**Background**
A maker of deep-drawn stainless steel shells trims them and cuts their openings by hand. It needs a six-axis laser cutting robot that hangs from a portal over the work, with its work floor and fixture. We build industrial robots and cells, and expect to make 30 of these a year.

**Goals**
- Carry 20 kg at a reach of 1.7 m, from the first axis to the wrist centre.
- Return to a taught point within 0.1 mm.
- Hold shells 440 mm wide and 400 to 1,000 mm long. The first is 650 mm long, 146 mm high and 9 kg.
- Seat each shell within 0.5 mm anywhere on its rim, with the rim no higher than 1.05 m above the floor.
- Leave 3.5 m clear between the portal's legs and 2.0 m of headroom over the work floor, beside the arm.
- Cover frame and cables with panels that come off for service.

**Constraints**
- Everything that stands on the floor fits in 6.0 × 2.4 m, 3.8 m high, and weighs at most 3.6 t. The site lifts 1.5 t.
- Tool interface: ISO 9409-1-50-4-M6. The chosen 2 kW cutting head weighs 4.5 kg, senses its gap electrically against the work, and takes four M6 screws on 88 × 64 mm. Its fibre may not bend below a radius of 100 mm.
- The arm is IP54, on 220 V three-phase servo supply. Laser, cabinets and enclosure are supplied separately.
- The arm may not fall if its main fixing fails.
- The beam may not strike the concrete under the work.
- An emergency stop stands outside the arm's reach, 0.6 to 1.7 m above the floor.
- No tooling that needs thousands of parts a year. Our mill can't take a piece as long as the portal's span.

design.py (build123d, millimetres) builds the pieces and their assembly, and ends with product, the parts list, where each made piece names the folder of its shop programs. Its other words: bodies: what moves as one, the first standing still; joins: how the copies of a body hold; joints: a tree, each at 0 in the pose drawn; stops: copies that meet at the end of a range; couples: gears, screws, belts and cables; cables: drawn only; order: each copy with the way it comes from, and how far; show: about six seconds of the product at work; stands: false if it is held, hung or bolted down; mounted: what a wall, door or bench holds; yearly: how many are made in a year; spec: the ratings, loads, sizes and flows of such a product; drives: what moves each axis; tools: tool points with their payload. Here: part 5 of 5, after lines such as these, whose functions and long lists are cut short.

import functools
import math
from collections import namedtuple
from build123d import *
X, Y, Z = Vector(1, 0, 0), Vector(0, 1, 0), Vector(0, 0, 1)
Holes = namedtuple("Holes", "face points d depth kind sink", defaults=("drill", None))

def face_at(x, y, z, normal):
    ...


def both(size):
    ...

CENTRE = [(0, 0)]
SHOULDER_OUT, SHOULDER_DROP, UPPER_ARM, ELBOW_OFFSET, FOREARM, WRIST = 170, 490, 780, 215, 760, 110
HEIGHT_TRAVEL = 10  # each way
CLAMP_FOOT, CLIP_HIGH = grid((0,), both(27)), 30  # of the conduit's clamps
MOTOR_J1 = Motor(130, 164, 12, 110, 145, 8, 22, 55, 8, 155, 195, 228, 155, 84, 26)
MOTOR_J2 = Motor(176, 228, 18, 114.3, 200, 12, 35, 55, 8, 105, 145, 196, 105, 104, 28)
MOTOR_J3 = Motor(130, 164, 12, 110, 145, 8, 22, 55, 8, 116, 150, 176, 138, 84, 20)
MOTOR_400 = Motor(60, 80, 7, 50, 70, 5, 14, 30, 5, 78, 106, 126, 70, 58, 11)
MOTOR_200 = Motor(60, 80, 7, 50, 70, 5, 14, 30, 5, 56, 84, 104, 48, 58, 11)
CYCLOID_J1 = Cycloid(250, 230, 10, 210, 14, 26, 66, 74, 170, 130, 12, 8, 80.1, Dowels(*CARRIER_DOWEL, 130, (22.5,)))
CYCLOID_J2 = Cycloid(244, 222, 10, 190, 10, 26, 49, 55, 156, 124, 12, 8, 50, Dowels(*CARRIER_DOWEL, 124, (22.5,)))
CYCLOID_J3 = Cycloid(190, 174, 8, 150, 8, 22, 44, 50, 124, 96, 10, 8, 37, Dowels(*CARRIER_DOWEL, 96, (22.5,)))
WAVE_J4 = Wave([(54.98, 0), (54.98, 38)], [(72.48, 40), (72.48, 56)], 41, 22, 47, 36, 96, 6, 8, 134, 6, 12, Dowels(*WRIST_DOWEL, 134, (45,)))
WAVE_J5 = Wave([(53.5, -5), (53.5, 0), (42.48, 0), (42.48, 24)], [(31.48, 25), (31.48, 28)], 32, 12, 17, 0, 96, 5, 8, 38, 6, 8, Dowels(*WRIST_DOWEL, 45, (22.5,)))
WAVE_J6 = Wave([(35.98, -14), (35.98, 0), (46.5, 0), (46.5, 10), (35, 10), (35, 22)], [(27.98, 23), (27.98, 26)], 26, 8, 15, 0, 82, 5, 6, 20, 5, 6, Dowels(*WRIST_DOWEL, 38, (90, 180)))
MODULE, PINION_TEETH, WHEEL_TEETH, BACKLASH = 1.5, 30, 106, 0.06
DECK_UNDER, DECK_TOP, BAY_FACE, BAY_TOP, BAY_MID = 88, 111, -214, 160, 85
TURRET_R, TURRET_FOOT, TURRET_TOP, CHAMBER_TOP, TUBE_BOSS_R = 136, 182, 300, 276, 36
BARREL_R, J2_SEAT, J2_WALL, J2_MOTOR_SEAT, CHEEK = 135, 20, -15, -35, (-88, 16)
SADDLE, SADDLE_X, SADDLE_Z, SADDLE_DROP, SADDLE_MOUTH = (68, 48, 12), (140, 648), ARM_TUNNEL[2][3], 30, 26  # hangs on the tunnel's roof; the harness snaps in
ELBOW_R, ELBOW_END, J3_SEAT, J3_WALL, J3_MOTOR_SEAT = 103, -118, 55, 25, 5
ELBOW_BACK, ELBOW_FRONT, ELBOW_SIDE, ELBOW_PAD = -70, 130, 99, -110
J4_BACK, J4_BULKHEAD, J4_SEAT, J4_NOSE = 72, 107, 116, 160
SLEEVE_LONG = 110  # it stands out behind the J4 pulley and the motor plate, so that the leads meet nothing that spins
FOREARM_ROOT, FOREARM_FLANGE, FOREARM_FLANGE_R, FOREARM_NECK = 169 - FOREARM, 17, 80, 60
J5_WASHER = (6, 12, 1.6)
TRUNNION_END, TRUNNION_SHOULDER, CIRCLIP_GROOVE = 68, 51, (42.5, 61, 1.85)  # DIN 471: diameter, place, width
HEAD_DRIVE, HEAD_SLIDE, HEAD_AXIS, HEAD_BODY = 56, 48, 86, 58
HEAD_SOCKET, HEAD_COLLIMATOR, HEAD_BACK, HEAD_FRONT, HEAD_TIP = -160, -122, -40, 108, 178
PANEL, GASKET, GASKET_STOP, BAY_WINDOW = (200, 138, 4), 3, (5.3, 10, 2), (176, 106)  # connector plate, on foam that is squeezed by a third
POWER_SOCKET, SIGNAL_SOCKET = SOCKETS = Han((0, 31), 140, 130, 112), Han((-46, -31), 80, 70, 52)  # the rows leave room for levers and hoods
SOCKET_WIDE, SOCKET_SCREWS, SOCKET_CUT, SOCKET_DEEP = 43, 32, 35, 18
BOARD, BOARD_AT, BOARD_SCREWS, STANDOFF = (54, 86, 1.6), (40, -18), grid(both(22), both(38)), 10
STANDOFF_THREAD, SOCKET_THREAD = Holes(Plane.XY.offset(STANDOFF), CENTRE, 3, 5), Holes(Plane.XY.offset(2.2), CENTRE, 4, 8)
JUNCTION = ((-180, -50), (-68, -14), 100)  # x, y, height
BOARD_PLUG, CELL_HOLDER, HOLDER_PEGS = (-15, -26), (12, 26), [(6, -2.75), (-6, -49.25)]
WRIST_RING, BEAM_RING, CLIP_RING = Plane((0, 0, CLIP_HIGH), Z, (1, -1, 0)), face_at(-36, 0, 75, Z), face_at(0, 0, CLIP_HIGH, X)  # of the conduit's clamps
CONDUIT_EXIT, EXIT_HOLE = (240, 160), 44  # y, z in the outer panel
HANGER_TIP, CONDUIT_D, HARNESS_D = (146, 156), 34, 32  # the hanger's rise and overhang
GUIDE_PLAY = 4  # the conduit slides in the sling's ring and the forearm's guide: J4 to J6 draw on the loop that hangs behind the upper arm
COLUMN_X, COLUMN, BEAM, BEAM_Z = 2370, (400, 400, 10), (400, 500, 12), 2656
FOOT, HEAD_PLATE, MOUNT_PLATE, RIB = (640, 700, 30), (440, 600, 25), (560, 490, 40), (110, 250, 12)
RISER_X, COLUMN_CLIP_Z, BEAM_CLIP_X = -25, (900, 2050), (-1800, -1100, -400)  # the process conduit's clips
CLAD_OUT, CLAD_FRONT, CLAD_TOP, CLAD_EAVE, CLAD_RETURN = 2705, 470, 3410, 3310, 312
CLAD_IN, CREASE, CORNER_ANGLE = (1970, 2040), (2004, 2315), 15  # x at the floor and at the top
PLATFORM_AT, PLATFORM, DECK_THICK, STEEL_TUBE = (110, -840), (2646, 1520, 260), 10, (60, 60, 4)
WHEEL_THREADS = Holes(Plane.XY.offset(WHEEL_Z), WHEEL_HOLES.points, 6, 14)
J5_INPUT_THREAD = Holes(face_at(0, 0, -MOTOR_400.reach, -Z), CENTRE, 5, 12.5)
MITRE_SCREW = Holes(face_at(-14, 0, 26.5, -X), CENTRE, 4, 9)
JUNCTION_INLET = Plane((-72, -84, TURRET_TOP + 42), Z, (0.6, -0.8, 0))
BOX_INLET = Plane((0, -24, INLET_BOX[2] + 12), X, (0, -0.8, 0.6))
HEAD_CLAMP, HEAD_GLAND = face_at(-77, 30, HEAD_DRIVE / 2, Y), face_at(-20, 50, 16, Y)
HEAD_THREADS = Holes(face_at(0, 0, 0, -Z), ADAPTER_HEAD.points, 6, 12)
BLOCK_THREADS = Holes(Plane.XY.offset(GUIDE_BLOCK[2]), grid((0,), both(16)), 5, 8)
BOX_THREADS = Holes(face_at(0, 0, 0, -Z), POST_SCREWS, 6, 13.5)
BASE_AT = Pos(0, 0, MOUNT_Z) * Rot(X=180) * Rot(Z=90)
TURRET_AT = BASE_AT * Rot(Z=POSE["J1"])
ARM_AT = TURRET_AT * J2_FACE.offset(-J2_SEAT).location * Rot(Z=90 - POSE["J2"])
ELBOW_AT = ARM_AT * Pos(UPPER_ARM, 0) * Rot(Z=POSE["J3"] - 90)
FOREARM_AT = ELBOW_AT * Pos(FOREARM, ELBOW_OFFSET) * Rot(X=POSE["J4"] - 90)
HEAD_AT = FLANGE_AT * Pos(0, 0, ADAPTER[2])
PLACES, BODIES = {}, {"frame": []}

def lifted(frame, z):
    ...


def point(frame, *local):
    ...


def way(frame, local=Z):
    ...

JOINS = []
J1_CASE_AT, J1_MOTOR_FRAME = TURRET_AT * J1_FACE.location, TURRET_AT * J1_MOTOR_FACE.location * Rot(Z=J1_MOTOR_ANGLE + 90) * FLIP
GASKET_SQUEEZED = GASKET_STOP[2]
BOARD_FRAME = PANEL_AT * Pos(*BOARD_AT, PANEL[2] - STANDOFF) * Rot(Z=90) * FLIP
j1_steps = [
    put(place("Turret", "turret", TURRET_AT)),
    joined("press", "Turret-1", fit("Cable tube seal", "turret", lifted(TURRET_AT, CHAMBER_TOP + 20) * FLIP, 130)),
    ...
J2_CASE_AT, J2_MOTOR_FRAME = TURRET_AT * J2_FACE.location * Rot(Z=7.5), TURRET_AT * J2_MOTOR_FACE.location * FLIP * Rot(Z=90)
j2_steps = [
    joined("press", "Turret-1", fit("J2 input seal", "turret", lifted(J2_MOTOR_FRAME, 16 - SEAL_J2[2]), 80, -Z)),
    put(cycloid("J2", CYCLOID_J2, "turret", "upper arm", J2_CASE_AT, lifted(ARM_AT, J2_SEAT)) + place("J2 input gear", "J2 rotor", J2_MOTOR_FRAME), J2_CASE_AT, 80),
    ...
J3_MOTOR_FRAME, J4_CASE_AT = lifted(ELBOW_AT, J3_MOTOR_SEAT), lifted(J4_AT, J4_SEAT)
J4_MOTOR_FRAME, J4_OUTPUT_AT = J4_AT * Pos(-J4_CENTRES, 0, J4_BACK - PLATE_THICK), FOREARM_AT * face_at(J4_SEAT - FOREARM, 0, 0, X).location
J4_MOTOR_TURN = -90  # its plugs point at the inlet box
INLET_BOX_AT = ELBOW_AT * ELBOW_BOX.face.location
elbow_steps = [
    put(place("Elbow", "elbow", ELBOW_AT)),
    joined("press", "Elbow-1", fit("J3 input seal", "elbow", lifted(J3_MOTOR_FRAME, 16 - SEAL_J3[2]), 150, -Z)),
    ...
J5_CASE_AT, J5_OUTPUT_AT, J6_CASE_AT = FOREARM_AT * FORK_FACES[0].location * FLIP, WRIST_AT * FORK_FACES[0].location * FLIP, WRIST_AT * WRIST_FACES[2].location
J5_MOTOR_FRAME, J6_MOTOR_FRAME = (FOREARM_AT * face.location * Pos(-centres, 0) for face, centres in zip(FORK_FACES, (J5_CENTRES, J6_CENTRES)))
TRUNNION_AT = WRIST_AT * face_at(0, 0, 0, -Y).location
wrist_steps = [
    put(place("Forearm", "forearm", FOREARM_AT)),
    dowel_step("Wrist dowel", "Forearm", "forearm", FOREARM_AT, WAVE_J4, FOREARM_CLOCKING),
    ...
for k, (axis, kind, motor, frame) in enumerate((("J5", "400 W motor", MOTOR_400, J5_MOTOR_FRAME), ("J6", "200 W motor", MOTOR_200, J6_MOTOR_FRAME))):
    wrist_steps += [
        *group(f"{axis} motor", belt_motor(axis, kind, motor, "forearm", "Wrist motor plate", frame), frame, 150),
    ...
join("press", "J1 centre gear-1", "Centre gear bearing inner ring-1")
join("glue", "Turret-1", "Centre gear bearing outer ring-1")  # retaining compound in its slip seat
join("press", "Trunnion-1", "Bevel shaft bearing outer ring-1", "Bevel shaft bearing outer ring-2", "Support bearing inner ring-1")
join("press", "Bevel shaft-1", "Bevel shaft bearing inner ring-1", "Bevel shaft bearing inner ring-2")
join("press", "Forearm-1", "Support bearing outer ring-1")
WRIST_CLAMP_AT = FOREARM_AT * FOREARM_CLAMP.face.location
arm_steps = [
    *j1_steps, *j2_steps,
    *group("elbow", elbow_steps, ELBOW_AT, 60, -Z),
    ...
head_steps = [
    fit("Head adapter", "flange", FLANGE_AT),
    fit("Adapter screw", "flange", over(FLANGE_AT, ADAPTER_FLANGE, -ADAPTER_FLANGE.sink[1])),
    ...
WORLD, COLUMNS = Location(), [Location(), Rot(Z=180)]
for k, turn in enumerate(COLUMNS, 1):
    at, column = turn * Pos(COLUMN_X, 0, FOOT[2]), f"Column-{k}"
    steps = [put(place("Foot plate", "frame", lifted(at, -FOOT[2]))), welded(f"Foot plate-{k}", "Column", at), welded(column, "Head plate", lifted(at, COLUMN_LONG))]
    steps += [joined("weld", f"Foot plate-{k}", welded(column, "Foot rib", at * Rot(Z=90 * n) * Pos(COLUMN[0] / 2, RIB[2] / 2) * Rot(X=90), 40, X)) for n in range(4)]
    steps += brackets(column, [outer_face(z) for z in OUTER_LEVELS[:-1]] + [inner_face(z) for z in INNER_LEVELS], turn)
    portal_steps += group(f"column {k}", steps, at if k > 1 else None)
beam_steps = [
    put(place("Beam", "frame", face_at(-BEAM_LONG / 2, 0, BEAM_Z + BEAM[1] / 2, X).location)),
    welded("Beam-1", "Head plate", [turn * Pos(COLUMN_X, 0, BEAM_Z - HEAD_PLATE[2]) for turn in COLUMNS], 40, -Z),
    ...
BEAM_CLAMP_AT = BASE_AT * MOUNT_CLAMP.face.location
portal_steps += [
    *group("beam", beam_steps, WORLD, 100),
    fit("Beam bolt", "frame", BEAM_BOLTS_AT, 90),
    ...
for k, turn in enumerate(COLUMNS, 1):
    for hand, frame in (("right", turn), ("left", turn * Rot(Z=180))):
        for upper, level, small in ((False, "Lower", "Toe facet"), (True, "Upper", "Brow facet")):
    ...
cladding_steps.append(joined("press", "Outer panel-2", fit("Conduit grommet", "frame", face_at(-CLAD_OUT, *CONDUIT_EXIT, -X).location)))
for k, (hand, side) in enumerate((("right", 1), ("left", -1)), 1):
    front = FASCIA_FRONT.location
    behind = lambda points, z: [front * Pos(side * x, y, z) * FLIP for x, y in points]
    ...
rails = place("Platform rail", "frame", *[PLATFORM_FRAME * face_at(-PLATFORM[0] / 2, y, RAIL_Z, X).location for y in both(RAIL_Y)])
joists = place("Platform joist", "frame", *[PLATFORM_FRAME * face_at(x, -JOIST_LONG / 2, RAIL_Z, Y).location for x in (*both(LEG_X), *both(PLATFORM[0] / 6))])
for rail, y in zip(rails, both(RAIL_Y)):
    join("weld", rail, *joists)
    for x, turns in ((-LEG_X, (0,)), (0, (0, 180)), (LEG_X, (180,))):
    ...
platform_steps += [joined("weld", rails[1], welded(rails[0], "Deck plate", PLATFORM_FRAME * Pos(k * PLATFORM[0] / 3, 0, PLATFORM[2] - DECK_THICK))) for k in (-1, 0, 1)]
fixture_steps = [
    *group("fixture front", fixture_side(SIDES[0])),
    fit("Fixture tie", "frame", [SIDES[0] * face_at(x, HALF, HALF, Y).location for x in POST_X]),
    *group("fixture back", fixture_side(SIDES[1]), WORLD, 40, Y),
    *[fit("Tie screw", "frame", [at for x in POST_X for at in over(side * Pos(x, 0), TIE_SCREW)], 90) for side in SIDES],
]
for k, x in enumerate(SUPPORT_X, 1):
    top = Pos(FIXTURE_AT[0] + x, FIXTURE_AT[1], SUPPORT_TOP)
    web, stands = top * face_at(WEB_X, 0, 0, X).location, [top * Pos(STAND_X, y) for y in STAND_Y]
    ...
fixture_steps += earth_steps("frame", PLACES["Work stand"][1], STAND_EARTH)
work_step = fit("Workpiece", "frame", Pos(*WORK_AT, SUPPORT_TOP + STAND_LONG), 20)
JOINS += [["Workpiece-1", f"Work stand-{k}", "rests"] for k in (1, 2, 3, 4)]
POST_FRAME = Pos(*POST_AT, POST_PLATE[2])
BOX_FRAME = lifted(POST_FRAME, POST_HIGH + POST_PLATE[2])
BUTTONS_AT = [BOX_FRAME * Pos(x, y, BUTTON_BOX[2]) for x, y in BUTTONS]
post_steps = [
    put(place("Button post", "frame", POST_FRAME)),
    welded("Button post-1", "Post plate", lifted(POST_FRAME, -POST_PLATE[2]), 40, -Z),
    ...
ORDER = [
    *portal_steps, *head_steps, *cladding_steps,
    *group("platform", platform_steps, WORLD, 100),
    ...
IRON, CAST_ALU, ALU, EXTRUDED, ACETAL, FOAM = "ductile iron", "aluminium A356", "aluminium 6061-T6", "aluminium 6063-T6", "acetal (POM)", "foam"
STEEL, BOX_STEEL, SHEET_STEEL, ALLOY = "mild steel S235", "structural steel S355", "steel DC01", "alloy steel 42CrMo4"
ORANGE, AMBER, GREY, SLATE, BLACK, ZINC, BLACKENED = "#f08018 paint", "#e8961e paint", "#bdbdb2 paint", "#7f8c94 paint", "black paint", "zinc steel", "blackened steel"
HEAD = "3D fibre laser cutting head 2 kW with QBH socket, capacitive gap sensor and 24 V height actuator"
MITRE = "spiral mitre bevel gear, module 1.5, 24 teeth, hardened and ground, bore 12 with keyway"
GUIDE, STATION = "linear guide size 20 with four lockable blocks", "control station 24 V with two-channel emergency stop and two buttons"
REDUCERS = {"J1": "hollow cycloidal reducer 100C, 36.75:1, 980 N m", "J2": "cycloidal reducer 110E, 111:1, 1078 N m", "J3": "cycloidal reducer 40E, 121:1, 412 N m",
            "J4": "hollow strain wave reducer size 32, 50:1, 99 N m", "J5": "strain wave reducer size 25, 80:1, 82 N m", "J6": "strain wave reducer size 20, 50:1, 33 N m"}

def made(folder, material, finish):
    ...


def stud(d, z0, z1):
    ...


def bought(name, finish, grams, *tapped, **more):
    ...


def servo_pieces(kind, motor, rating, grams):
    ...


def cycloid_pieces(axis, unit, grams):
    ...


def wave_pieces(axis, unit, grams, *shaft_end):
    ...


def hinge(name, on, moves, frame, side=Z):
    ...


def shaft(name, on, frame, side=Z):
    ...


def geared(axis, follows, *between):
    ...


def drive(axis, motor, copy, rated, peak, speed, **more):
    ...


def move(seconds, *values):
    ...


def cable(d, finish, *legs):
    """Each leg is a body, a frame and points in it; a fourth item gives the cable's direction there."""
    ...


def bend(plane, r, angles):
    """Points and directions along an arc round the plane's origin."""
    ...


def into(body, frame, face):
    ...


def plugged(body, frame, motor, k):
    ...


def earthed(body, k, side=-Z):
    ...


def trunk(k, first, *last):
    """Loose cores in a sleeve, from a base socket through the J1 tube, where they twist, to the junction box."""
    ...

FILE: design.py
def arm_harness(d, side):
    """From the junction box through the upper arm to the inlet box: the conduit, or one of the two trunks in it."""
    aside = Pos(Vector(way(ARM_AT, Y)) * side)
    return cable(d, SHEATH, ("turret", aside * TURRET_AT, (*JUNCTION_INLET.origin, JUNCTION_INLET.z_dir), (75, -195, 385)),
                 ("upper arm", aside * ARM_AT, (0, 28, 202), *[(x, 0, SADDLE_Z - SADDLE_DROP, X) for x in SADDLE_X], (UPPER_ARM, 15, 200)),
                 ("elbow", aside * ELBOW_AT, (5, 100, 200)), into("elbow", aside * INLET_BOX_AT, BOX_INLET))


def wrist_lead(frame, motor, k, u, v, *onward):
    """From the inlet box through the J4 sleeve and the forearm, where it twists, to a flat plug."""
    y, r = ELBOW_OFFSET - u, 33 + v
    mouth = J4_SEAT + WAVE_J4.output[-1][1] - SLEEVE_LONG + 4
    return cable(WRIST_LEADS[k], SHEATH, ("elbow", ELBOW_AT, (mouth - r, y, ELBOW_SIDE, -Z), *bend(face_at(mouth, y, r - v, -Y), r, (180, 225, 270))),
                 ("forearm", FOREARM_AT, (FOREARM_ROOT + 10, u, v, X), (-420, 4 * u, 4 * v), (-300, 2 * u, 4 * v), *onward), plugged("forearm", frame, motor, k))


def head_loop(d, finish, aside, *onward):
    """From the open end of the process conduit round to the back of the head, on a radius of 100 or more for the fibre."""
    beside = lifted(HEAD_AT, aside)
    return cable(d, finish, ("flange", beside, (*HEAD_CLAMP.origin, Y), (-109, 118, 47, Vector(-6, 7, 4)), (-328, 184, 260, Vector(-10, -3, 1))),
                 ("head", beside, (-418, 113, 234, Vector(-4, -8, -5)), (-407, 22, 158, Vector(5, -5, -6))), ("head", HEAD_AT, *onward))


SHEATH, EARTH, WATER_IN, WATER_OUT = "black rubber", "#8fae2a plastic", "white plastic", "#a9c8e8 plastic"
WRIST_LEADS = (8, 6)  # power with brake, encoder
HOLE_IN_HANGER, SLING_END, SLING_R = (-26, ELBOW_PAD + 16 - HANGER_TIP[0], 2 - HANGER_TIP[1]), (70, 0, -190), 22
SLING_RING = Plane(Vector(SLING_END) + Y * SLING_R, Y, (10, 0, 3))
RISER_AT, BEAM_MID, SOCKET_BACK = -COLUMN_X - RISER_X, BEAM_Z + BEAM[1] / 2, BAY_FACE - GASKET_SQUEEZED - PANEL[2] + SOCKET_DEEP

# The cabinet, left out with its two cables, holds the main switch and a breaker or fuse for each rail, and feeds the base sockets along the portal's cleats:
#   220 V three-phase from six servo amplifiers, by the power trunk, each with earth: J1 and J2 18 A (54 A peak, 6 mm2, 70 A contacts), J3 8 A (24 A peak, 2.5 mm2, 40 A contacts),
#     J4 and J5 2.6 A and J6 1.6 A (8 A peak, 0.75 mm2, 10 A contacts)
#   24 V, 5 A from the safety board, by the power trunk: six spring-applied brakes, each a pair in its motor's power lead
#   5 V, 1 A and six RS-485 pairs, by the signal trunk: six encoders, each by its own lead, in which a pair takes the motor's thermal protector to its amplifier's trip input;
#     the protectors share one return in the trunk, which makes 21 contacts
#   3.6 V, 0.6 mA from the battery board, behind a diode and 100 ohms, by the signal trunk: the encoders' turn counters
#   earth, by the power socket: the base, with the portal on its bare seat, and the upper arm each at a screw of its own; turret, elbow and forearm by their motors' frames
# The process conduit brings fibre, cutting gas, cooling water, the head's earth, and 24 V, 4 A from the height controller for the head's drive and gap sensor.
# The gap sensor reads against the work, which is earthed through a bare stand and a wire to the portal's foot.
# The stop button opens two 24 V channels of the safety board, which drops the drives' contactor, applies the brakes and inhibits the laser.
# The two push buttons, start and hold, close 24 V inputs of the controller by the same cable.
# The laser is class 4: the cell may run only inside an interlocked enclosure with extraction, which the site provides
CABLES = [
    trunk(0, [(SOCKET_BACK, 20, 57, X)], (-14, 0, 342), (JUNCTION[0][1], -27, 375, Vector(-10, -7, 5))),
    trunk(1, [(SOCKET_BACK, SIGNAL_SOCKET.at[0], 110, Vector(10, 0, -7)), (-161, -38, 68), (-121, -21, 28)], (-13, -20, 330), (JUNCTION[0][1], -42, 360, Vector(-10, -6, 4))),
    cable(4, EARTH, ("frame", BASE_AT, (SOCKET_BACK, -52, 54, X), (-163, -48, 52), (-135, -43, 52)), earthed("frame", 0)),
    cable(4, EARTH, ("turret", TURRET_AT * Pos(0, 0, 10), (*JUNCTION_INLET.origin, JUNCTION_INLET.z_dir), (75, -195, 385)), ("upper arm", ARM_AT, (0, 28, 192)), earthed("upper arm", 1)),
    cable(4, EARTH, earthed("frame", 3, Z), ("frame", WORLD, (60, -560, 735), (90, -545, 560), (60, -500, 300), (0, -420, PLATFORM[2] + 2, Y), (0, -80, PLATFORM[2] + 2, Y), (0, -20, 130, -Z),
                                             (-150, 0, 2, -X), (-1900, 240, 2, -X), (-1985, 240, 2, -X), (-2030, 240, 50, Vector(-1, 0, 2))), earthed("frame", 2)),  # the work's return
    cable(3, "red plastic", ("frame", BOARD_FRAME, (*BOARD_PLUG, BOARD[2] + 7, Z)), ("frame", BASE_AT, (-184, -6, 118), (SOCKET_BACK, -25, 118, -X))),
    cable(15, SHEATH, ("turret", TURRET_AT, (-158, JUNCTION[1][1], 365, Y), (-201, 66, 356), (-253, 138, 386), (-229, 175, 431)), plugged("turret", J1_MOTOR_FRAME, MOTOR_J1, 0)),
    cable(6, SHEATH, ("turret", TURRET_AT, (-145, JUNCTION[1][1], 385, Y), (-190, 70, 432), (-209, 121, 468), (-183, 154, 499)), plugged("turret", J1_MOTOR_FRAME, MOTOR_J1, 1)),
    cable(15, SHEATH, ("turret", TURRET_AT, (-155, JUNCTION[1][1], 340, Y), (-152, 88, 366), (-116, 141, 411), (-59, 150, 454)), plugged("turret", J2_MOTOR_FRAME, MOTOR_J2, 0)),
    cable(6, SHEATH, ("turret", TURRET_AT, (-170, JUNCTION[1][1], 325, Y), (-149, 88, 354), (-87, 158, 410), (-32, 184, 446)), plugged("turret", J2_MOTOR_FRAME, MOTOR_J2, 1)),
    arm_harness(HARNESS_D, 0),
    arm_harness(15, -6),
    arm_harness(12, 7.5),
    cable(10, SHEATH, ("elbow", ELBOW_AT, (15, 220, ELBOW_SIDE, -Z), (15, 205, -70, -Z), (15, 205, -102, -Z), (13, 195, -127), (7, 165, -140)), plugged("elbow", J3_MOTOR_FRAME, MOTOR_J3, 0)),
    cable(6, SHEATH, ("elbow", ELBOW_AT, (17, 232, ELBOW_SIDE, -Z), (-15, 205, -70, -Z), (-15, 205, -106, -Z), (-3, 130, -151)), plugged("elbow", J3_MOTOR_FRAME, MOTOR_J3, 1)),
    *[cable(WRIST_LEADS[k], SHEATH, ("elbow", ELBOW_AT, *points), plugged("elbow", J4_MOTOR_FRAME * Rot(Z=J4_MOTOR_TURN), MOTOR_400, k))
      for k, points in enumerate(([(16, 203, ELBOW_SIDE, -Z)], [(8, 212, ELBOW_SIDE, -Z), (-5, 207, 73), (-36, 195, 52)]))],
    wrist_lead(J5_MOTOR_FRAME, MOTOR_400, 0, 5, -5, (-218, -1, -33)),
    wrist_lead(J5_MOTOR_FRAME, MOTOR_400, 1, -5, -5, (-225, -28, -32)),
    wrist_lead(J6_MOTOR_FRAME, MOTOR_200, 0, -5, 5),
    wrist_lead(J6_MOTOR_FRAME, MOTOR_200, 1, 5, 5, (-244, 20, 27)),
    cable(CONDUIT_D, SHEATH,
          ("frame", WORLD, *[(x - CLAD_OUT, *CONDUIT_EXIT, X) for x in (-4, 20)], *[(RISER_AT, COLUMN[1] / 2 + CLIP_HIGH, z, Z) for z in (600, 2180)], (RISER_AT + 20, HEAD_PLATE[1] / 2 + 30, BEAM_Z - 30),
           (-CLAD_IN[1], 275, BEAM_MID - 10), *[(x, BEAM[0] / 2 + CLIP_HIGH, BEAM_MID, X) for x in (-1830, -370)], (-100, BEAM[0] / 2 + 63, BEAM_MID, X)),
          ("frame", BEAM_CLAMP_AT * BEAM_RING.location, (0, 0, -130, Z), (0, 0, 20, Z)),
          ("turret", WORLD, (186, 300, 2150)), ("upper arm", WORLD, (250, 320, 1820)),
          ("elbow", WORLD, (290, 330, 1450), (258, 330, 1190), (110, 315, 1040), (-70, 250, 1110), (-170, 150, 1295)), ("elbow", ELBOW_AT * SLING_RING.location, (GUIDE_PLAY / 2, 0, 0, Z)),
          ("forearm", WORLD, (-268, -290, 1248)), ("forearm", WRIST_CLAMP_AT * WRIST_RING.location, (0, 0, -20, Z), (0, 0, 0, Z)),
          ("wrist", WORLD, (-365, -476, 987, Vector(3, -3, -7)), (-305, -561, 918, Vector(2, -5, -1))), ("flange", WORLD, (-331, -753, 935, Vector(-3, -8, 6))),
          ("flange", HEAD_AT * HEAD_CLAMP.location, (0, 0, -40, Z), (0, 0, 0, Z))),
    cable(5, "steel", ("elbow", ELBOW_AT, *bend(SLING_RING, SLING_R, range(-180, 181, 45)))),  # the sling's ring
    *[cable(5, SHEATH, ("elbow", ELBOW_AT, (*HOLE_IN_HANGER, Vector(side, -0.4 * side, 0)), tuple(Vector(HOLE_IN_HANGER) + (14 + 24 * side, 32 - 10 * side, -16)), SLING_END)) for side in (-1, 1)],  # sling
    head_loop(10, "dark grey plastic", 0, (HEAD_SOCKET - 30, 0, HEAD_AXIS, X)),  # fibre
    head_loop(6, WATER_IN, 10, (-190, -48, HEAD_AXIS + 14), (HEAD_BACK, -23, HEAD_AXIS + 20, X)),
    head_loop(6, WATER_OUT, -10, (-190, -30, HEAD_AXIS - 14), (HEAD_BACK, -23, HEAD_AXIS - 18, X)),
    cable(6, SHEATH, ("flange", HEAD_AT * HEAD_CLAMP.location, (9, -4, 0, Z)), ("head", HEAD_AT, (-20, 90, 62), (17, HEAD_BODY / 2 + 24, HEAD_AXIS, -Y))),  # cutting gas
    cable(6, SHEATH, ("flange", HEAD_AT * HEAD_CLAMP.location, (9, 4, 0, Z), (9, 4, 20, Z), (16, 5, 37), (33, 8, 44), (50, 11, 37)), into("flange", HEAD_AT, HEAD_GLAND)),  # height drive
    cable(4, SHEATH, ("flange", HEAD_AT, (42, 40, 28, Y), (58, 90, 25, Vector(5, 8, 3))), ("head", HEAD_AT, (80, 110, HEAD_AXIS - 13, Z))),  # gap sensor, with slack for the height stroke
    cable(8, "grey plastic", ("frame", BUTTONS_AT[0], (-9, -6, -35, Vector(-3, -2, 0))), ("frame", BOX_FRAME, (0, 0, 16, -Z)),
          ("frame", POST_FRAME, (14, 0, 74, -Z), (-18, 0, 40, -X), (-40, 0, 40, -X), (-170, 0, -4, -X), (-320, 30, -4))),
    *[cable(3, "grey plastic", ("frame", at, (0, 0, -45, -Z)), ("frame", BOX_FRAME, (0, 0, 14, -Z))) for at in BUTTONS_AT[1:]],
]

ROUND_OPENING = [(-29.02, 2.51, -9.44, 3.72, 6.93, -69.69), (-31.39, 5.51, -6.86, 3.44, 5.92, -69.2), (-34.42, 7.29, -5.25, 3.3, 5.41, -69),
                 (-37.46, 7.49, -5.07, 3.32, 5.55, -68.99), (-39.93, 6.06, -6.36, 3.47, 6.31, -69.16), (-41.24, 3.3, -8.77, 3.76, 7.49, -69.58),
                 (-40.91, -0.19, -11.63, 4.12, 8.8, -70.29), (-38.75, -3.53, -14.17, 4.47, 9.89, -71.16), (-35.17, -5.7, -15.72, 4.69, 10.44, -71.82),
                 (-31.36, -5.95, -15.89, 4.7, 10.26, -71.89), (-28.7, -4.19, -14.64, 4.47, 9.44, -71.33), (-27.94, -1.03, -12.29, 4.11, 8.23, -70.46)]  # 200 across, in the shell's top

product = {
    "name": "Gantry-hung six-axis laser cutting robot",
    "yearly": 30,
    "pieces": {
        **servo_pieces("J1 motor", MOTOR_J1, "3 kW 220 V 18 A, 9.5 N m", 12500),
        **servo_pieces("J2 motor", MOTOR_J2, "3 kW 220 V 17 A, 14.3 N m", 19000),
        **servo_pieces("J3 motor", MOTOR_J3, "1.5 kW 220 V 8 A, 4.8 N m", 8200),
        **servo_pieces("400 W motor", MOTOR_400, "400 W 220 V 2.6 A, 1.27 N m", 1700),
        **servo_pieces("200 W motor", MOTOR_200, "200 W 220 V 1.6 A, 0.64 N m", 1300),
        **cycloid_pieces("J1", CYCLOID_J1, 19500),
        **cycloid_pieces("J2", CYCLOID_J2, 17400),
        **cycloid_pieces("J3", CYCLOID_J3, 9300),
        **wave_pieces("J4", WAVE_J4, 3100),
        **wave_pieces("J5", WAVE_J5, 1400, J5_INPUT_THREAD),
        **wave_pieces("J6", WAVE_J6, 980),
        "Base": made("base", IRON, BLACK),
        "Turret": made("turret", IRON, ORANGE),
        "Upper arm": made("upper_arm", CAST_ALU, ORANGE),
        "Elbow": made("elbow", CAST_ALU, ORANGE),
        "Elbow cover": made("elbow_cover", CAST_ALU, ORANGE),
        "Forearm": made("forearm", CAST_ALU, ORANGE),
        "Wrist cover": made("wrist_cover", CAST_ALU, ORANGE),
        "Wrist housing": made("wrist_housing", CAST_ALU, ORANGE),
        "J4 housing": made("j4_housing", ALU, ORANGE),
        "J1 pinion": made("j1_pinion", ALLOY, "steel"),
        "Pinion washer": made("pinion_washer", ALLOY, "steel"),
        "J1 wheel": made("j1_wheel", ALLOY, "steel"),
        "Cable tube": made("cable_tube", ALLOY, BLACKENED),
        "Stop collar": made("stop_collar", ALLOY, BLACKENED),
        "Stop sleeve": made("stop_sleeve", "TPU", "grey plastic"),
        "Harness saddle": made("harness_saddle", ACETAL, "black plastic"),
        "Cable sleeve": made("cable_sleeve", ACETAL, "white plastic"),
        "Pulley": made("pulley", ALU, "aluminium"),
        "J4 pulley": made("j4_pulley", ALU, "aluminium"),
        "Head adapter": made("head_adapter", ALU, "aluminium"),
        "Belt guide": made("belt_guide", STEEL, ZINC),
        "Wrist motor plate": made("wrist_motor_plate", STEEL, ZINC),
        "J4 motor plate": made("j4_motor_plate", STEEL, ZINC),
        "Connector plate": made("connector_plate", STEEL, ZINC),
        "Trunnion": made("trunnion", ALLOY, "steel"),
        "Bevel shaft": made("bevel_shaft", ALLOY, "steel"),
        "Tool flange": made("tool_flange", ALLOY, "nickel"),
        "Connector gasket": made("connector_gasket", FOAM, "black rubber"),
        "Battery board": made("battery_board", "FR4", "green plastic"),
        "Harness guard": made("harness_guard", STEEL, ORANGE),
        "Conduit hanger": made("conduit_hanger", BOX_STEEL, BLACK),
        "J1 centre gear": bought(REDUCERS["J1"], "steel", 2400, WHEEL_THREADS),
        "J2 input gear": bought(REDUCERS["J2"], "steel", 430),
        "J3 input gear": bought(REDUCERS["J3"], "steel", 300),
        "J6 O-ring": bought(REDUCERS["J6"], "black rubber", 1, material="rubber NBR"),
        "J4 belt": bought("toothed belt HTD 285-5M-9, high-torque grade", "black rubber", 10, material="rubber CR"),
        "J5 belt": bought("toothed belt HTD 360-5M-9, high-torque grade", "black rubber", 12, material="rubber CR"),
        "J6 belt": bought("toothed belt HTD 500-5M-9, high-torque grade", "black rubber", 17, material="rubber CR"),
        "Mitre gear": bought(f"left-hand {MITRE}", "steel", 75, MITRE_SCREW),
        "Mitre gear right": bought(f"right-hand {MITRE}", "steel", 75, MITRE_SCREW),
        "Gear shim": bought("shim washer DIN 988 12 x 18, chosen from 0.8 to 1.2", "steel", 1),
        "Centre gear bearing inner ring": bought("sealed ball bearing 6815 C3, 75 x 95 x 10", "steel", 50),
        "Centre gear bearing outer ring": bought("sealed ball bearing 6815 C3, 75 x 95 x 10", "steel", 100),
        "Support bearing inner ring": bought("sealed ball bearing 16009 C3, 45 x 75 x 10", "steel", 55),
        "Support bearing outer ring": bought("sealed ball bearing 16009 C3, 45 x 75 x 10", "steel", 115),
        "Bevel shaft bearing inner ring": bought("sealed ball bearing 6902 C3, 15 x 28 x 7", "steel", 6),
        "Bevel shaft bearing outer ring": bought("sealed ball bearing 6902 C3, 15 x 28 x 7", "steel", 10),
        "Cable tube seal": bought("shaft seal DIN 3760 60 x 75 x 8", "black rubber", 20, material="rubber FKM"),
        "J1 pinion seal": bought("shaft seal DIN 3760 50 x 68 x 8", "black rubber", 20, material="rubber FKM"),
        "J2 input seal": bought("shaft seal DIN 3760 48 x 68 x 8", "black rubber", 20, material="rubber FKM"),
        "J3 input seal": bought("shaft seal DIN 3760 35 x 52 x 7", "black rubber", 20, material="rubber FKM"),
        "Bevel shaft seal": bought("shaft seal 18 x 24 x 4", "black rubber", 2, material="rubber FKM"),
        "Circlip": bought("circlip DIN 471 45 x 1.75", BLACKENED, 8, material="spring steel", flexible=True),
        "Gear key": bought("parallel key DIN 6885 A 4 x 4 x 12", "steel", 2),
        "Pulley key": bought("parallel key DIN 6885 A 5 x 5 x 14", "steel", 3),
        "Seal washer": bought("self-centring bonded seal washer M8, 8.7 x 14 x 1", ZINC, 1),
        "Base dowel": {"bought": "ISO2338 12x32"},
        "Flange dowel": {"bought": "ISO2338 6x16"},
        "Carrier dowel": bought("hardened diamond locating pin 10 m6 x 24", "steel", 12),
        "Wrist dowel": bought("hardened diamond locating pin 5 m6 x 12", "steel", 1.5),
        "J2 carrier washer": {"bought": "ISO7089 M12", "finish": ORANGE},
        "J3 carrier washer": {"bought": "ISO7089 M10", "finish": ORANGE},
        "O-ring 30": {"bought": "ORING 30x3"},
        "O-ring 49": {"bought": "ORING 49x2"},
        "O-ring 52": {"bought": "ORING 52x3"},
        "O-ring 60": {"bought": "ORING 60x3"},
        "O-ring 90": {"bought": "ORING 90x3"},
        "O-ring 350": {"bought": "ORING 350x3"},
        "Gasket stop": bought("spacer washer 5.3 x 10 x 2", ZINC, 1),
        "Earth lug": bought("angled ring terminal M6 for an earth wire of 6 mm2, tinned copper", "copper", 3),
        "Grease plug": bought("screw plug M10 with sealing collar", ZINC, 7, threads=[stud(10, 0, -10)]),
        "Port plug": {"bought": "ISO4026 M10x10"},
        "Grommet 6": bought("sealing cable grommet 17 x 6", "black rubber", 2, material="rubber NBR"),
        "Grommet 8": bought("sealing cable grommet 14 x 8", "black rubber", 2, material="rubber NBR"),
        "Grommet 10": bought("sealing cable grommet 17 x 10", "black rubber", 2, material="rubber NBR"),
        "Conduit grommet": bought("cable grommet 44 x 34", "black rubber", 14, material="rubber NBR"),
        "Conduit clip": bought("conduit clamp NW29", "black plastic", 40),
        "Cable cleat": bought("hinged twin cable cleat, 28 and 18", "black plastic", 60),
        "Trunk grommet": bought("split sealing grommet 52 for two cables, IP54", "black rubber", 40, material="rubber NBR"),
        "Socket nut": bought("blind self-clinching nut M4", ZINC, 3, SOCKET_THREAD),
        "Socket gasket": bought("flange gasket Han 24B", "black rubber", 3, material="rubber NBR"),
        "Harness socket": bought("keyed power supply socket Han 24B, 250 V, with earth terminal and six modules: 6 contacts of 70 A, 3 of 40 A, 29 of 10 A", "grey paint", 420),
        "Signal gasket": bought("flange gasket Han 6B", "black rubber", 2, material="rubber NBR"),
        "Signal socket": bought("keyed signal socket Han 6B with a 24-pole insert, 10 A", "grey paint", 150),
        "Board standoff": bought("blind self-clinching standoff M3, 10 long", ZINC, 1, STANDOFF_THREAD),
        "Junction box": bought("harness junction box IP65 with keyed sockets and conduit fitting", "black plastic", 650),
        "Inlet box": bought("harness terminal hood IP65 with gasket, keyed sockets and angled conduit fitting", "black plastic", 280),
        "Wrist conduit clamp": bought("swivel sliding guide for conduit NW29", "white plastic", 50),
        "Beam conduit clamp": bought("conduit clamp NW29, high foot", "white plastic", 90),
        "Height drive": bought(HEAD, BLACK, 1900, HEAD_THREADS),
        "Head body": bought(HEAD, "aluminium", 1300),
        "Collimator": bought(HEAD, "#1f3f9f paint", 350),
        "Fibre socket": bought(HEAD, BLACK, 380),
        "Sensor cone": bought(HEAD, "stainless steel", 140),
        "Nozzle": bought(HEAD, "copper", 15),
        "Gas block": bought(HEAD, "white paint", 200),
        "Gap amplifier": bought(HEAD, BLACK, 160),
        "J1 wheel screw": {"bought": "ISO4762 M6x30", "finish": BLACKENED},
        "J1 case screw": {"bought": "ISO4762 M10x45", "finish": BLACKENED},
        "J1 carrier screw": {"bought": "ISO4762 M12x40", "finish": BLACKENED},
        "Tube screw": {"bought": "ISO4762 M5x14", "finish": BLACKENED},
        "Pinion screw": {"bought": "ISO4762 M8x25", "finish": BLACKENED},
        "J1 motor screw": {"bought": "ISO4762 M8x25", "finish": BLACKENED},
        "Socket screw": {"bought": "ISO4762 M4x12", "finish": BLACKENED},
        "Board screw": {"bought": "ISO4762 M3x6", "finish": BLACKENED},
        "Connector plate screw": {"bought": "ISO4762 M5x16", "finish": BLACKENED},
        "Stop screw": {"bought": "ISO4762 M16x35", "finish": BLACKENED},
        "Earth screw": {"bought": "ISO4762 M6x10", "finish": BLACKENED},
        "Saddle screw": {"bought": "ISO7380 M6x25"},
        "J2 case screw": {"bought": "ISO4762 M10x45", "finish": ORANGE},
        "J2 motor screw": {"bought": "ISO4762 M12x35", "finish": BLACKENED},
        "Input gear screw": {"bought": "ISO4762 M8x35", "finish": BLACKENED},
        "Junction box screw": {"bought": "ISO4762 M6x20", "finish": BLACKENED},
        "Guard screw": {"bought": "ISO4762 M6x16", "finish": ORANGE},
        "J2 carrier screw": {"bought": "ISO4762 M12x40", "finish": ORANGE},
        "J3 case screw": {"bought": "ISO4762 M8x40", "finish": ORANGE},
        "J3 motor screw": {"bought": "ISO4762 M8x25", "finish": BLACKENED},
        "J3 carrier screw": {"bought": "ISO4762 M10x40", "finish": ORANGE},
        "J4 case screw": {"bought": "ISO4762 M6x20", "finish": BLACKENED},
        "J4 housing screw": {"bought": "ISO4762 M6x35", "finish": ORANGE},
        "Small motor screw": {"bought": "ISO4762 M5x12", "finish": BLACKENED},
        "Motor plate screw": {"bought": "ISO4762 M5x16", "finish": BLACKENED},
        "Pulley screw": {"bought": "ISO7380 M5x12"},
        "Set screw": {"bought": "ISO4026 M4x6"},
        "Gear set screw": {"bought": "ISO4026 M4x8"},
        "Elbow cover screw": {"bought": "ISO4762 M5x16", "finish": ORANGE},
        "Inlet box screw": {"bought": "ISO4762 M5x40", "finish": BLACKENED},
        "Hanger screw": {"bought": "ISO4762 M6x16", "finish": BLACKENED},
        "Forearm screw": {"bought": "ISO4762 M6x25", "finish": ORANGE},
        "J5 case screw": {"bought": "ISO4762 M5x16", "finish": BLACKENED},
        "J5 output screw": bought("cap screw M6 x 20 with captive hardened washer, ISO 10644", BLACKENED, 8, threads=[stud(6, 0, J5_WASHER[2] - 20)]),
        "Trunnion screw": {"bought": "ISO4762 M4x12", "finish": BLACKENED},
        "J6 case screw": {"bought": "ISO4762 M5x20", "finish": BLACKENED},
        "Tool flange screw": {"bought": "ISO4762 M5x16", "finish": BLACKENED},
        "Wrist cover screw": {"bought": "ISO4762 M5x40", "finish": ORANGE},
        "Conduit clamp screw": {"bought": "ISO4762 M6x16", "finish": BLACKENED},
        "Adapter screw": {"bought": "ISO4762 M6x14", "finish": BLACKENED},
        "Head screw": {"bought": "ISO4762 M6x20", "finish": BLACKENED},
        "Column": made("column", BOX_STEEL, BLACK),
        "Beam": made("beam", BOX_STEEL, BLACK),
        "Foot plate": made("foot_plate", STEEL, BLACK),
        "Foot rib": made("foot_rib", STEEL, BLACK),
        "Head plate": made("head_plate", STEEL, BLACK),
        "Mounting plate": made("mounting_plate", STEEL, BLACK),
        "Cross bar": made("cross_bar", STEEL, BLACK),
        "Keeper": made("keeper", STEEL, BLACK),
        "Cladding bracket": made("cladding_bracket", STEEL, BLACK),
        "Beam bolt": {"bought": "ISO4017 M20x80"},
        "Beam nut": {"bought": "ISO4032 M20"},
        "Base bolt": {"bought": "ISO4017 M20x60"},
        "Keeper bolt": {"bought": "ISO4017 M16x70"},
        "Lower face right": made("lower_face_right", SHEET_STEEL, AMBER),
        "Lower corner right": made("lower_corner_right", SHEET_STEEL, GREY),
        "Lower face left": made("lower_face_left", SHEET_STEEL, AMBER),
        "Lower corner left": made("lower_corner_left", SHEET_STEEL, GREY),
        "Upper face right": made("upper_face_right", SHEET_STEEL, AMBER),
        "Upper corner right": made("upper_corner_right", SHEET_STEEL, GREY),
        "Upper face left": made("upper_face_left", SHEET_STEEL, AMBER),
        "Upper corner left": made("upper_corner_left", SHEET_STEEL, GREY),
        "Brow facet": made("brow_facet", SHEET_STEEL, GREY),
        "Toe facet": made("toe_facet", SHEET_STEEL, GREY),
        "Outer panel": made("outer_panel", SHEET_STEEL, GREY),
        "Lower inner panel": made("lower_inner_panel", SHEET_STEEL, GREY),
        "Upper inner panel": made("upper_inner_panel", SHEET_STEEL, GREY),
        "Column hood": made("column_hood", SHEET_STEEL, GREY),
        "Fascia right": made("fascia_right", SHEET_STEEL, GREY),
        "Fascia left": made("fascia_left", SHEET_STEEL, GREY),
        "Back fascia right": made("back_fascia_right", SHEET_STEEL, GREY),
        "Back fascia left": made("back_fascia_left", SHEET_STEEL, GREY),
        "Centre panel right": made("centre_panel_right", SHEET_STEEL, GREY),
        "Centre panel left": made("centre_panel_left", SHEET_STEEL, GREY),
        "Vee trim": made("vee_trim", SHEET_STEEL, ORANGE),
        "Cladding screw": {"bought": "ISO7380 M6x8"},
        "Trim stud": {"bought": "STUD M6x12"},
        "Panel stud": {"bought": "STUD M6x30"},
        "Panel spacer": bought("spacer sleeve 6.4 x 12 x 20", ZINC, 13),
        "Stud nut": {"bought": "ISO4032 M6"},
        "Deck plate": made("deck_plate", STEEL, SLATE),
        "Platform rail": made("platform_rail", STEEL, SLATE),
        "Platform joist": made("platform_joist", STEEL, SLATE),
        "Platform leg": made("platform_leg", STEEL, SLATE),
        "Leg pad": made("leg_pad", STEEL, SLATE),
        "Leg gusset": made("leg_gusset", STEEL, SLATE),
        "Fixture post": made("fixture_post", EXTRUDED, "aluminium"),
        "Fixture top rail": made("fixture_top_rail", EXTRUDED, "aluminium"),
        "Fixture low rail": made("fixture_low_rail", EXTRUDED, "aluminium"),
        "Fixture strut": made("fixture_strut", EXTRUDED, "aluminium"),
        "Fixture tie": made("fixture_tie", EXTRUDED, "aluminium"),
        "Corner bracket": bought("die-cast corner bracket 58 x 58 x 28 for slot 8", "aluminium", 70),
        "Rail nut": bought("T-slot nut M5 for slot 8", ZINC, 8, Holes(Plane.XY.offset(-0.4), CENTRE, 5, 7.6)),
        "Slot nut": bought("T-slot nut M6 for slot 8", ZINC, 8, Holes(Plane.XY.offset(-0.4), CENTRE, 6, 7.6)),
        "Bracket screw": {"bought": "ISO4762 M6x14"},
        "Tie screw": {"bought": "ISO4762 M10x80"},
        "Levelling foot": bought("levelling foot 78 with spindle M12 and lock nut", BLACKENED, 260, threads=[stud(12, 0, 16)]),
        "Guide rail": bought(GUIDE, "steel", 3400),
        "Guide block": bought(GUIDE, "white paint", 300, BLOCK_THREADS),
        "Guide rail screw": {"bought": "ISO4762 M5x16"},
        "Support plate": made("support_plate", STEEL, BLACK),
        "Support web": made("support_web", STEEL, BLACK),
        "Work stand": made("work_stand", ALU, "aluminium"),
        "Stand block": made("stand_block", ALU, "aluminium"),
        "Stand rod": bought("ground steel rod 8 m6 x 200", "steel", 79),
        "Clamp valve": bought("twin pneumatic hand valve", "aluminium", 600),
        "Valve screw": {"bought": "ISO4762 M6x50"},
        "Stand screw": {"bought": "ISO4762 M8x25"},
        "Stand block screw": {"bought": "ISO4762 M6x25"},
        "Support screw": {"bought": "ISO4762 M5x16"},
        "Locating pin": bought("hardened locating pin 12 m6 x 28 with taper nose", "steel", 21),
        "Workpiece": bought("deep-drawn shell, the customer's work", "stainless steel", 8900, prop=True),
        "Button post": made("button_post", STEEL, BLACK),
        "Post plate": made("post_plate", STEEL, BLACK),
        "Button box": bought(STATION, "#d8d4c8 plastic", 520, BOX_THREADS),
        "Stop button": bought(STATION, "red plastic", 70),
        "Push button": bought(STATION, "black plastic", 40),
        "Button box screw": {"bought": "ISO4762 M6x20"},
    },
    "bodies": BODIES,  # the buttons, the levelling feet and the supports, which slide on their guides and are locked there, stand with the frame
    "joins": JOINS,
    # Inside these ranges the arm can reach the fascia, the beam, the work and itself; the controller's work zone keeps it off them.
    "joints": [
        hinge("J1", "frame", "turret", lifted(TURRET_AT, TURRET_FOOT - 30)),
        hinge("J2", "turret", "upper arm", lifted(ARM_AT, J2_SEAT + 20), -Z),
        hinge("J3", "upper arm", "elbow", lifted(ELBOW_AT, J3_SEAT + 20)),
        hinge("J4", "elbow", "forearm", lifted(J4_CASE_AT, 32)),
        hinge("J5", "forearm", "wrist", FOREARM_AT, Y),
        hinge("J6", "wrist", "flange", lifted(J6_CASE_AT, 16)),
        {"name": "height", "type": "slide", "on": "flange", "moves": "head", "at": point(HEAD_AT, 0, 0, HEAD_DRIVE), "axis": way(HEAD_AT, X), "range": both(HEIGHT_TRAVEL)},
        shaft("J1 input", "turret", lifted(TURRET_AT, CHAMBER_TOP), -Z),
        shaft("J1 rotor", "turret", J1_MOTOR_FRAME),
        shaft("J2 rotor", "turret", J2_MOTOR_FRAME, -Z),
        shaft("J3 rotor", "elbow", J3_MOTOR_FRAME, -Z),
        shaft("J4 input", "elbow", J4_CASE_AT),
        shaft("J4 rotor", "elbow", J4_MOTOR_FRAME),
        shaft("J5 input", "forearm", J5_CASE_AT, -Z),
        shaft("J5 rotor", "forearm", J5_MOTOR_FRAME),
        shaft("J6 input", "wrist", J6_CASE_AT),
        shaft("bevel shaft", "wrist", lifted(TRUNNION_AT, TRUNNION_SHOULDER)),
        shaft("J6 rotor", "forearm", J6_MOTOR_FRAME),
    ],

    "stops": [{"joint": "height", "at": end, "between": ["Head body-1", "Height drive-1"]} for end in both(HEIGHT_TRAVEL)],
    "couples": [
        geared("J1", "J1 input", "J1 centre gear-1", "J1 reducer carrier-1"),
        {"follows": "J1 rotor", "drive": "J1 input", "ratio": -WHEEL_TEETH / PINION_TEETH, "between": ["J1 pinion-1", "J1 wheel-1"]},
        geared("J2", "J2 rotor", "J2 input gear-1", "J2 reducer carrier-1"),
        geared("J3", "J3 rotor", "J3 input gear-1", "J3 reducer carrier-1"),
        geared("J4", "J4 input", "J4 wave generator-1", "J4 flexspline-1"),
        {"follows": "J4 rotor", "drive": "J4 input", "between": ["Pulley-1", "J4 pulley-1"], "belt": "J4 belt-1"},
        geared("J5", "J5 input", "J5 wave generator-1", "J5 flexspline-1"),
        {"follows": "J5 rotor", "drive": "J5 input", "between": ["Pulley-4", "Pulley-2"], "belt": "J5 belt-1"},
        geared("J6", "J6 input", "J6 wave generator-1", "J6 flexspline-1"),
        {"follows": "bevel shaft", "drive": "J6 input", "ratio": -1, "between": ["Mitre gear-1", "Mitre gear right-1"]},
        {"follows": "J6 rotor", "drive": "bevel shaft", "between": ["Pulley-5", "Pulley-3"], "belt": "J6 belt-1"},  # it also follows J5, one to one
    ],
    "drives": [  # no more than the reducer's rating, nor than the motor gives at 80% (cycloidal) or 75% (strain wave)
        drive("J1", "J1 motor", 1, 980, 2450, 160),
        drive("J2", "J2 motor", 1, 1078, 2690, 160),
        drive("J3", "J3 motor", 1, 412, 1030, 169),
        drive("J4", "400 W motor", 1, 75, 220, 301),
        drive("J5", "400 W motor", 2, 70, 178, 342),
        drive("J6", "200 W motor", 1, 24, 71, 708, **{"with": "J5"}),
        {"joint": "height", "by": ["Height drive-1", "Head body-1"], "rated": 150, "peak": 400, "speed": 175},
    ],
    "tools": [{"on": "Tool flange-1", "at": point(HEAD_AT, 0, 0, HEAD_AXIS), "payload_kg": 20}],  # the centre of the rated load; the path is steered by the nozzle
    "cables": CABLES,
    "order": ORDER,
    "show": [
        move(0.4, -3, 0, -20, 0, 4, -25),  # lifts clear of the work
        move(0.5, -28, -1.5, -21, 2, 10, -62, -HEIGHT_TRAVEL),
        move(0.4, *ROUND_OPENING[-1]),  # the nozzle finds its gap of 1 mm, with the height axis at mid-stroke
        *[{**move(0.17, *angles), "steady": True} for angles in ROUND_OPENING],
        move(0.3, -28, -1.5, -23, 2, 10, -62, -HEIGHT_TRAVEL),
        move(0.9, -50.5, 30, 4, 39.5, -144, -131),  # turns over for a slot in the shoulder
        move(0.3, -50.87, 29.88, 18.01, 47.25, -151.7, -135.85),
        {**move(0.5, -54.8, 32.32, 20.65, 50.64, -152.24, -133.48), "steady": True},
        move(0.3, -54.5, 32, 6, 41.5, -144, -129),
        move(0.8, -3, 0, -20, 0, 4, -25, HEIGHT_TRAVEL),
        move(0.4, 0, 0, 0, 0, 0, 0),
    ],
    "stands": False,
    "mounted": ["Foot plate-1", "Foot plate-2", "Post plate-1", *[f"Leg pad-{k}" for k in range(1, 7)]],  # by the site's own floor anchors
    "spec": {"grams": 3300000, "volts": 220, "ip": 54},
}
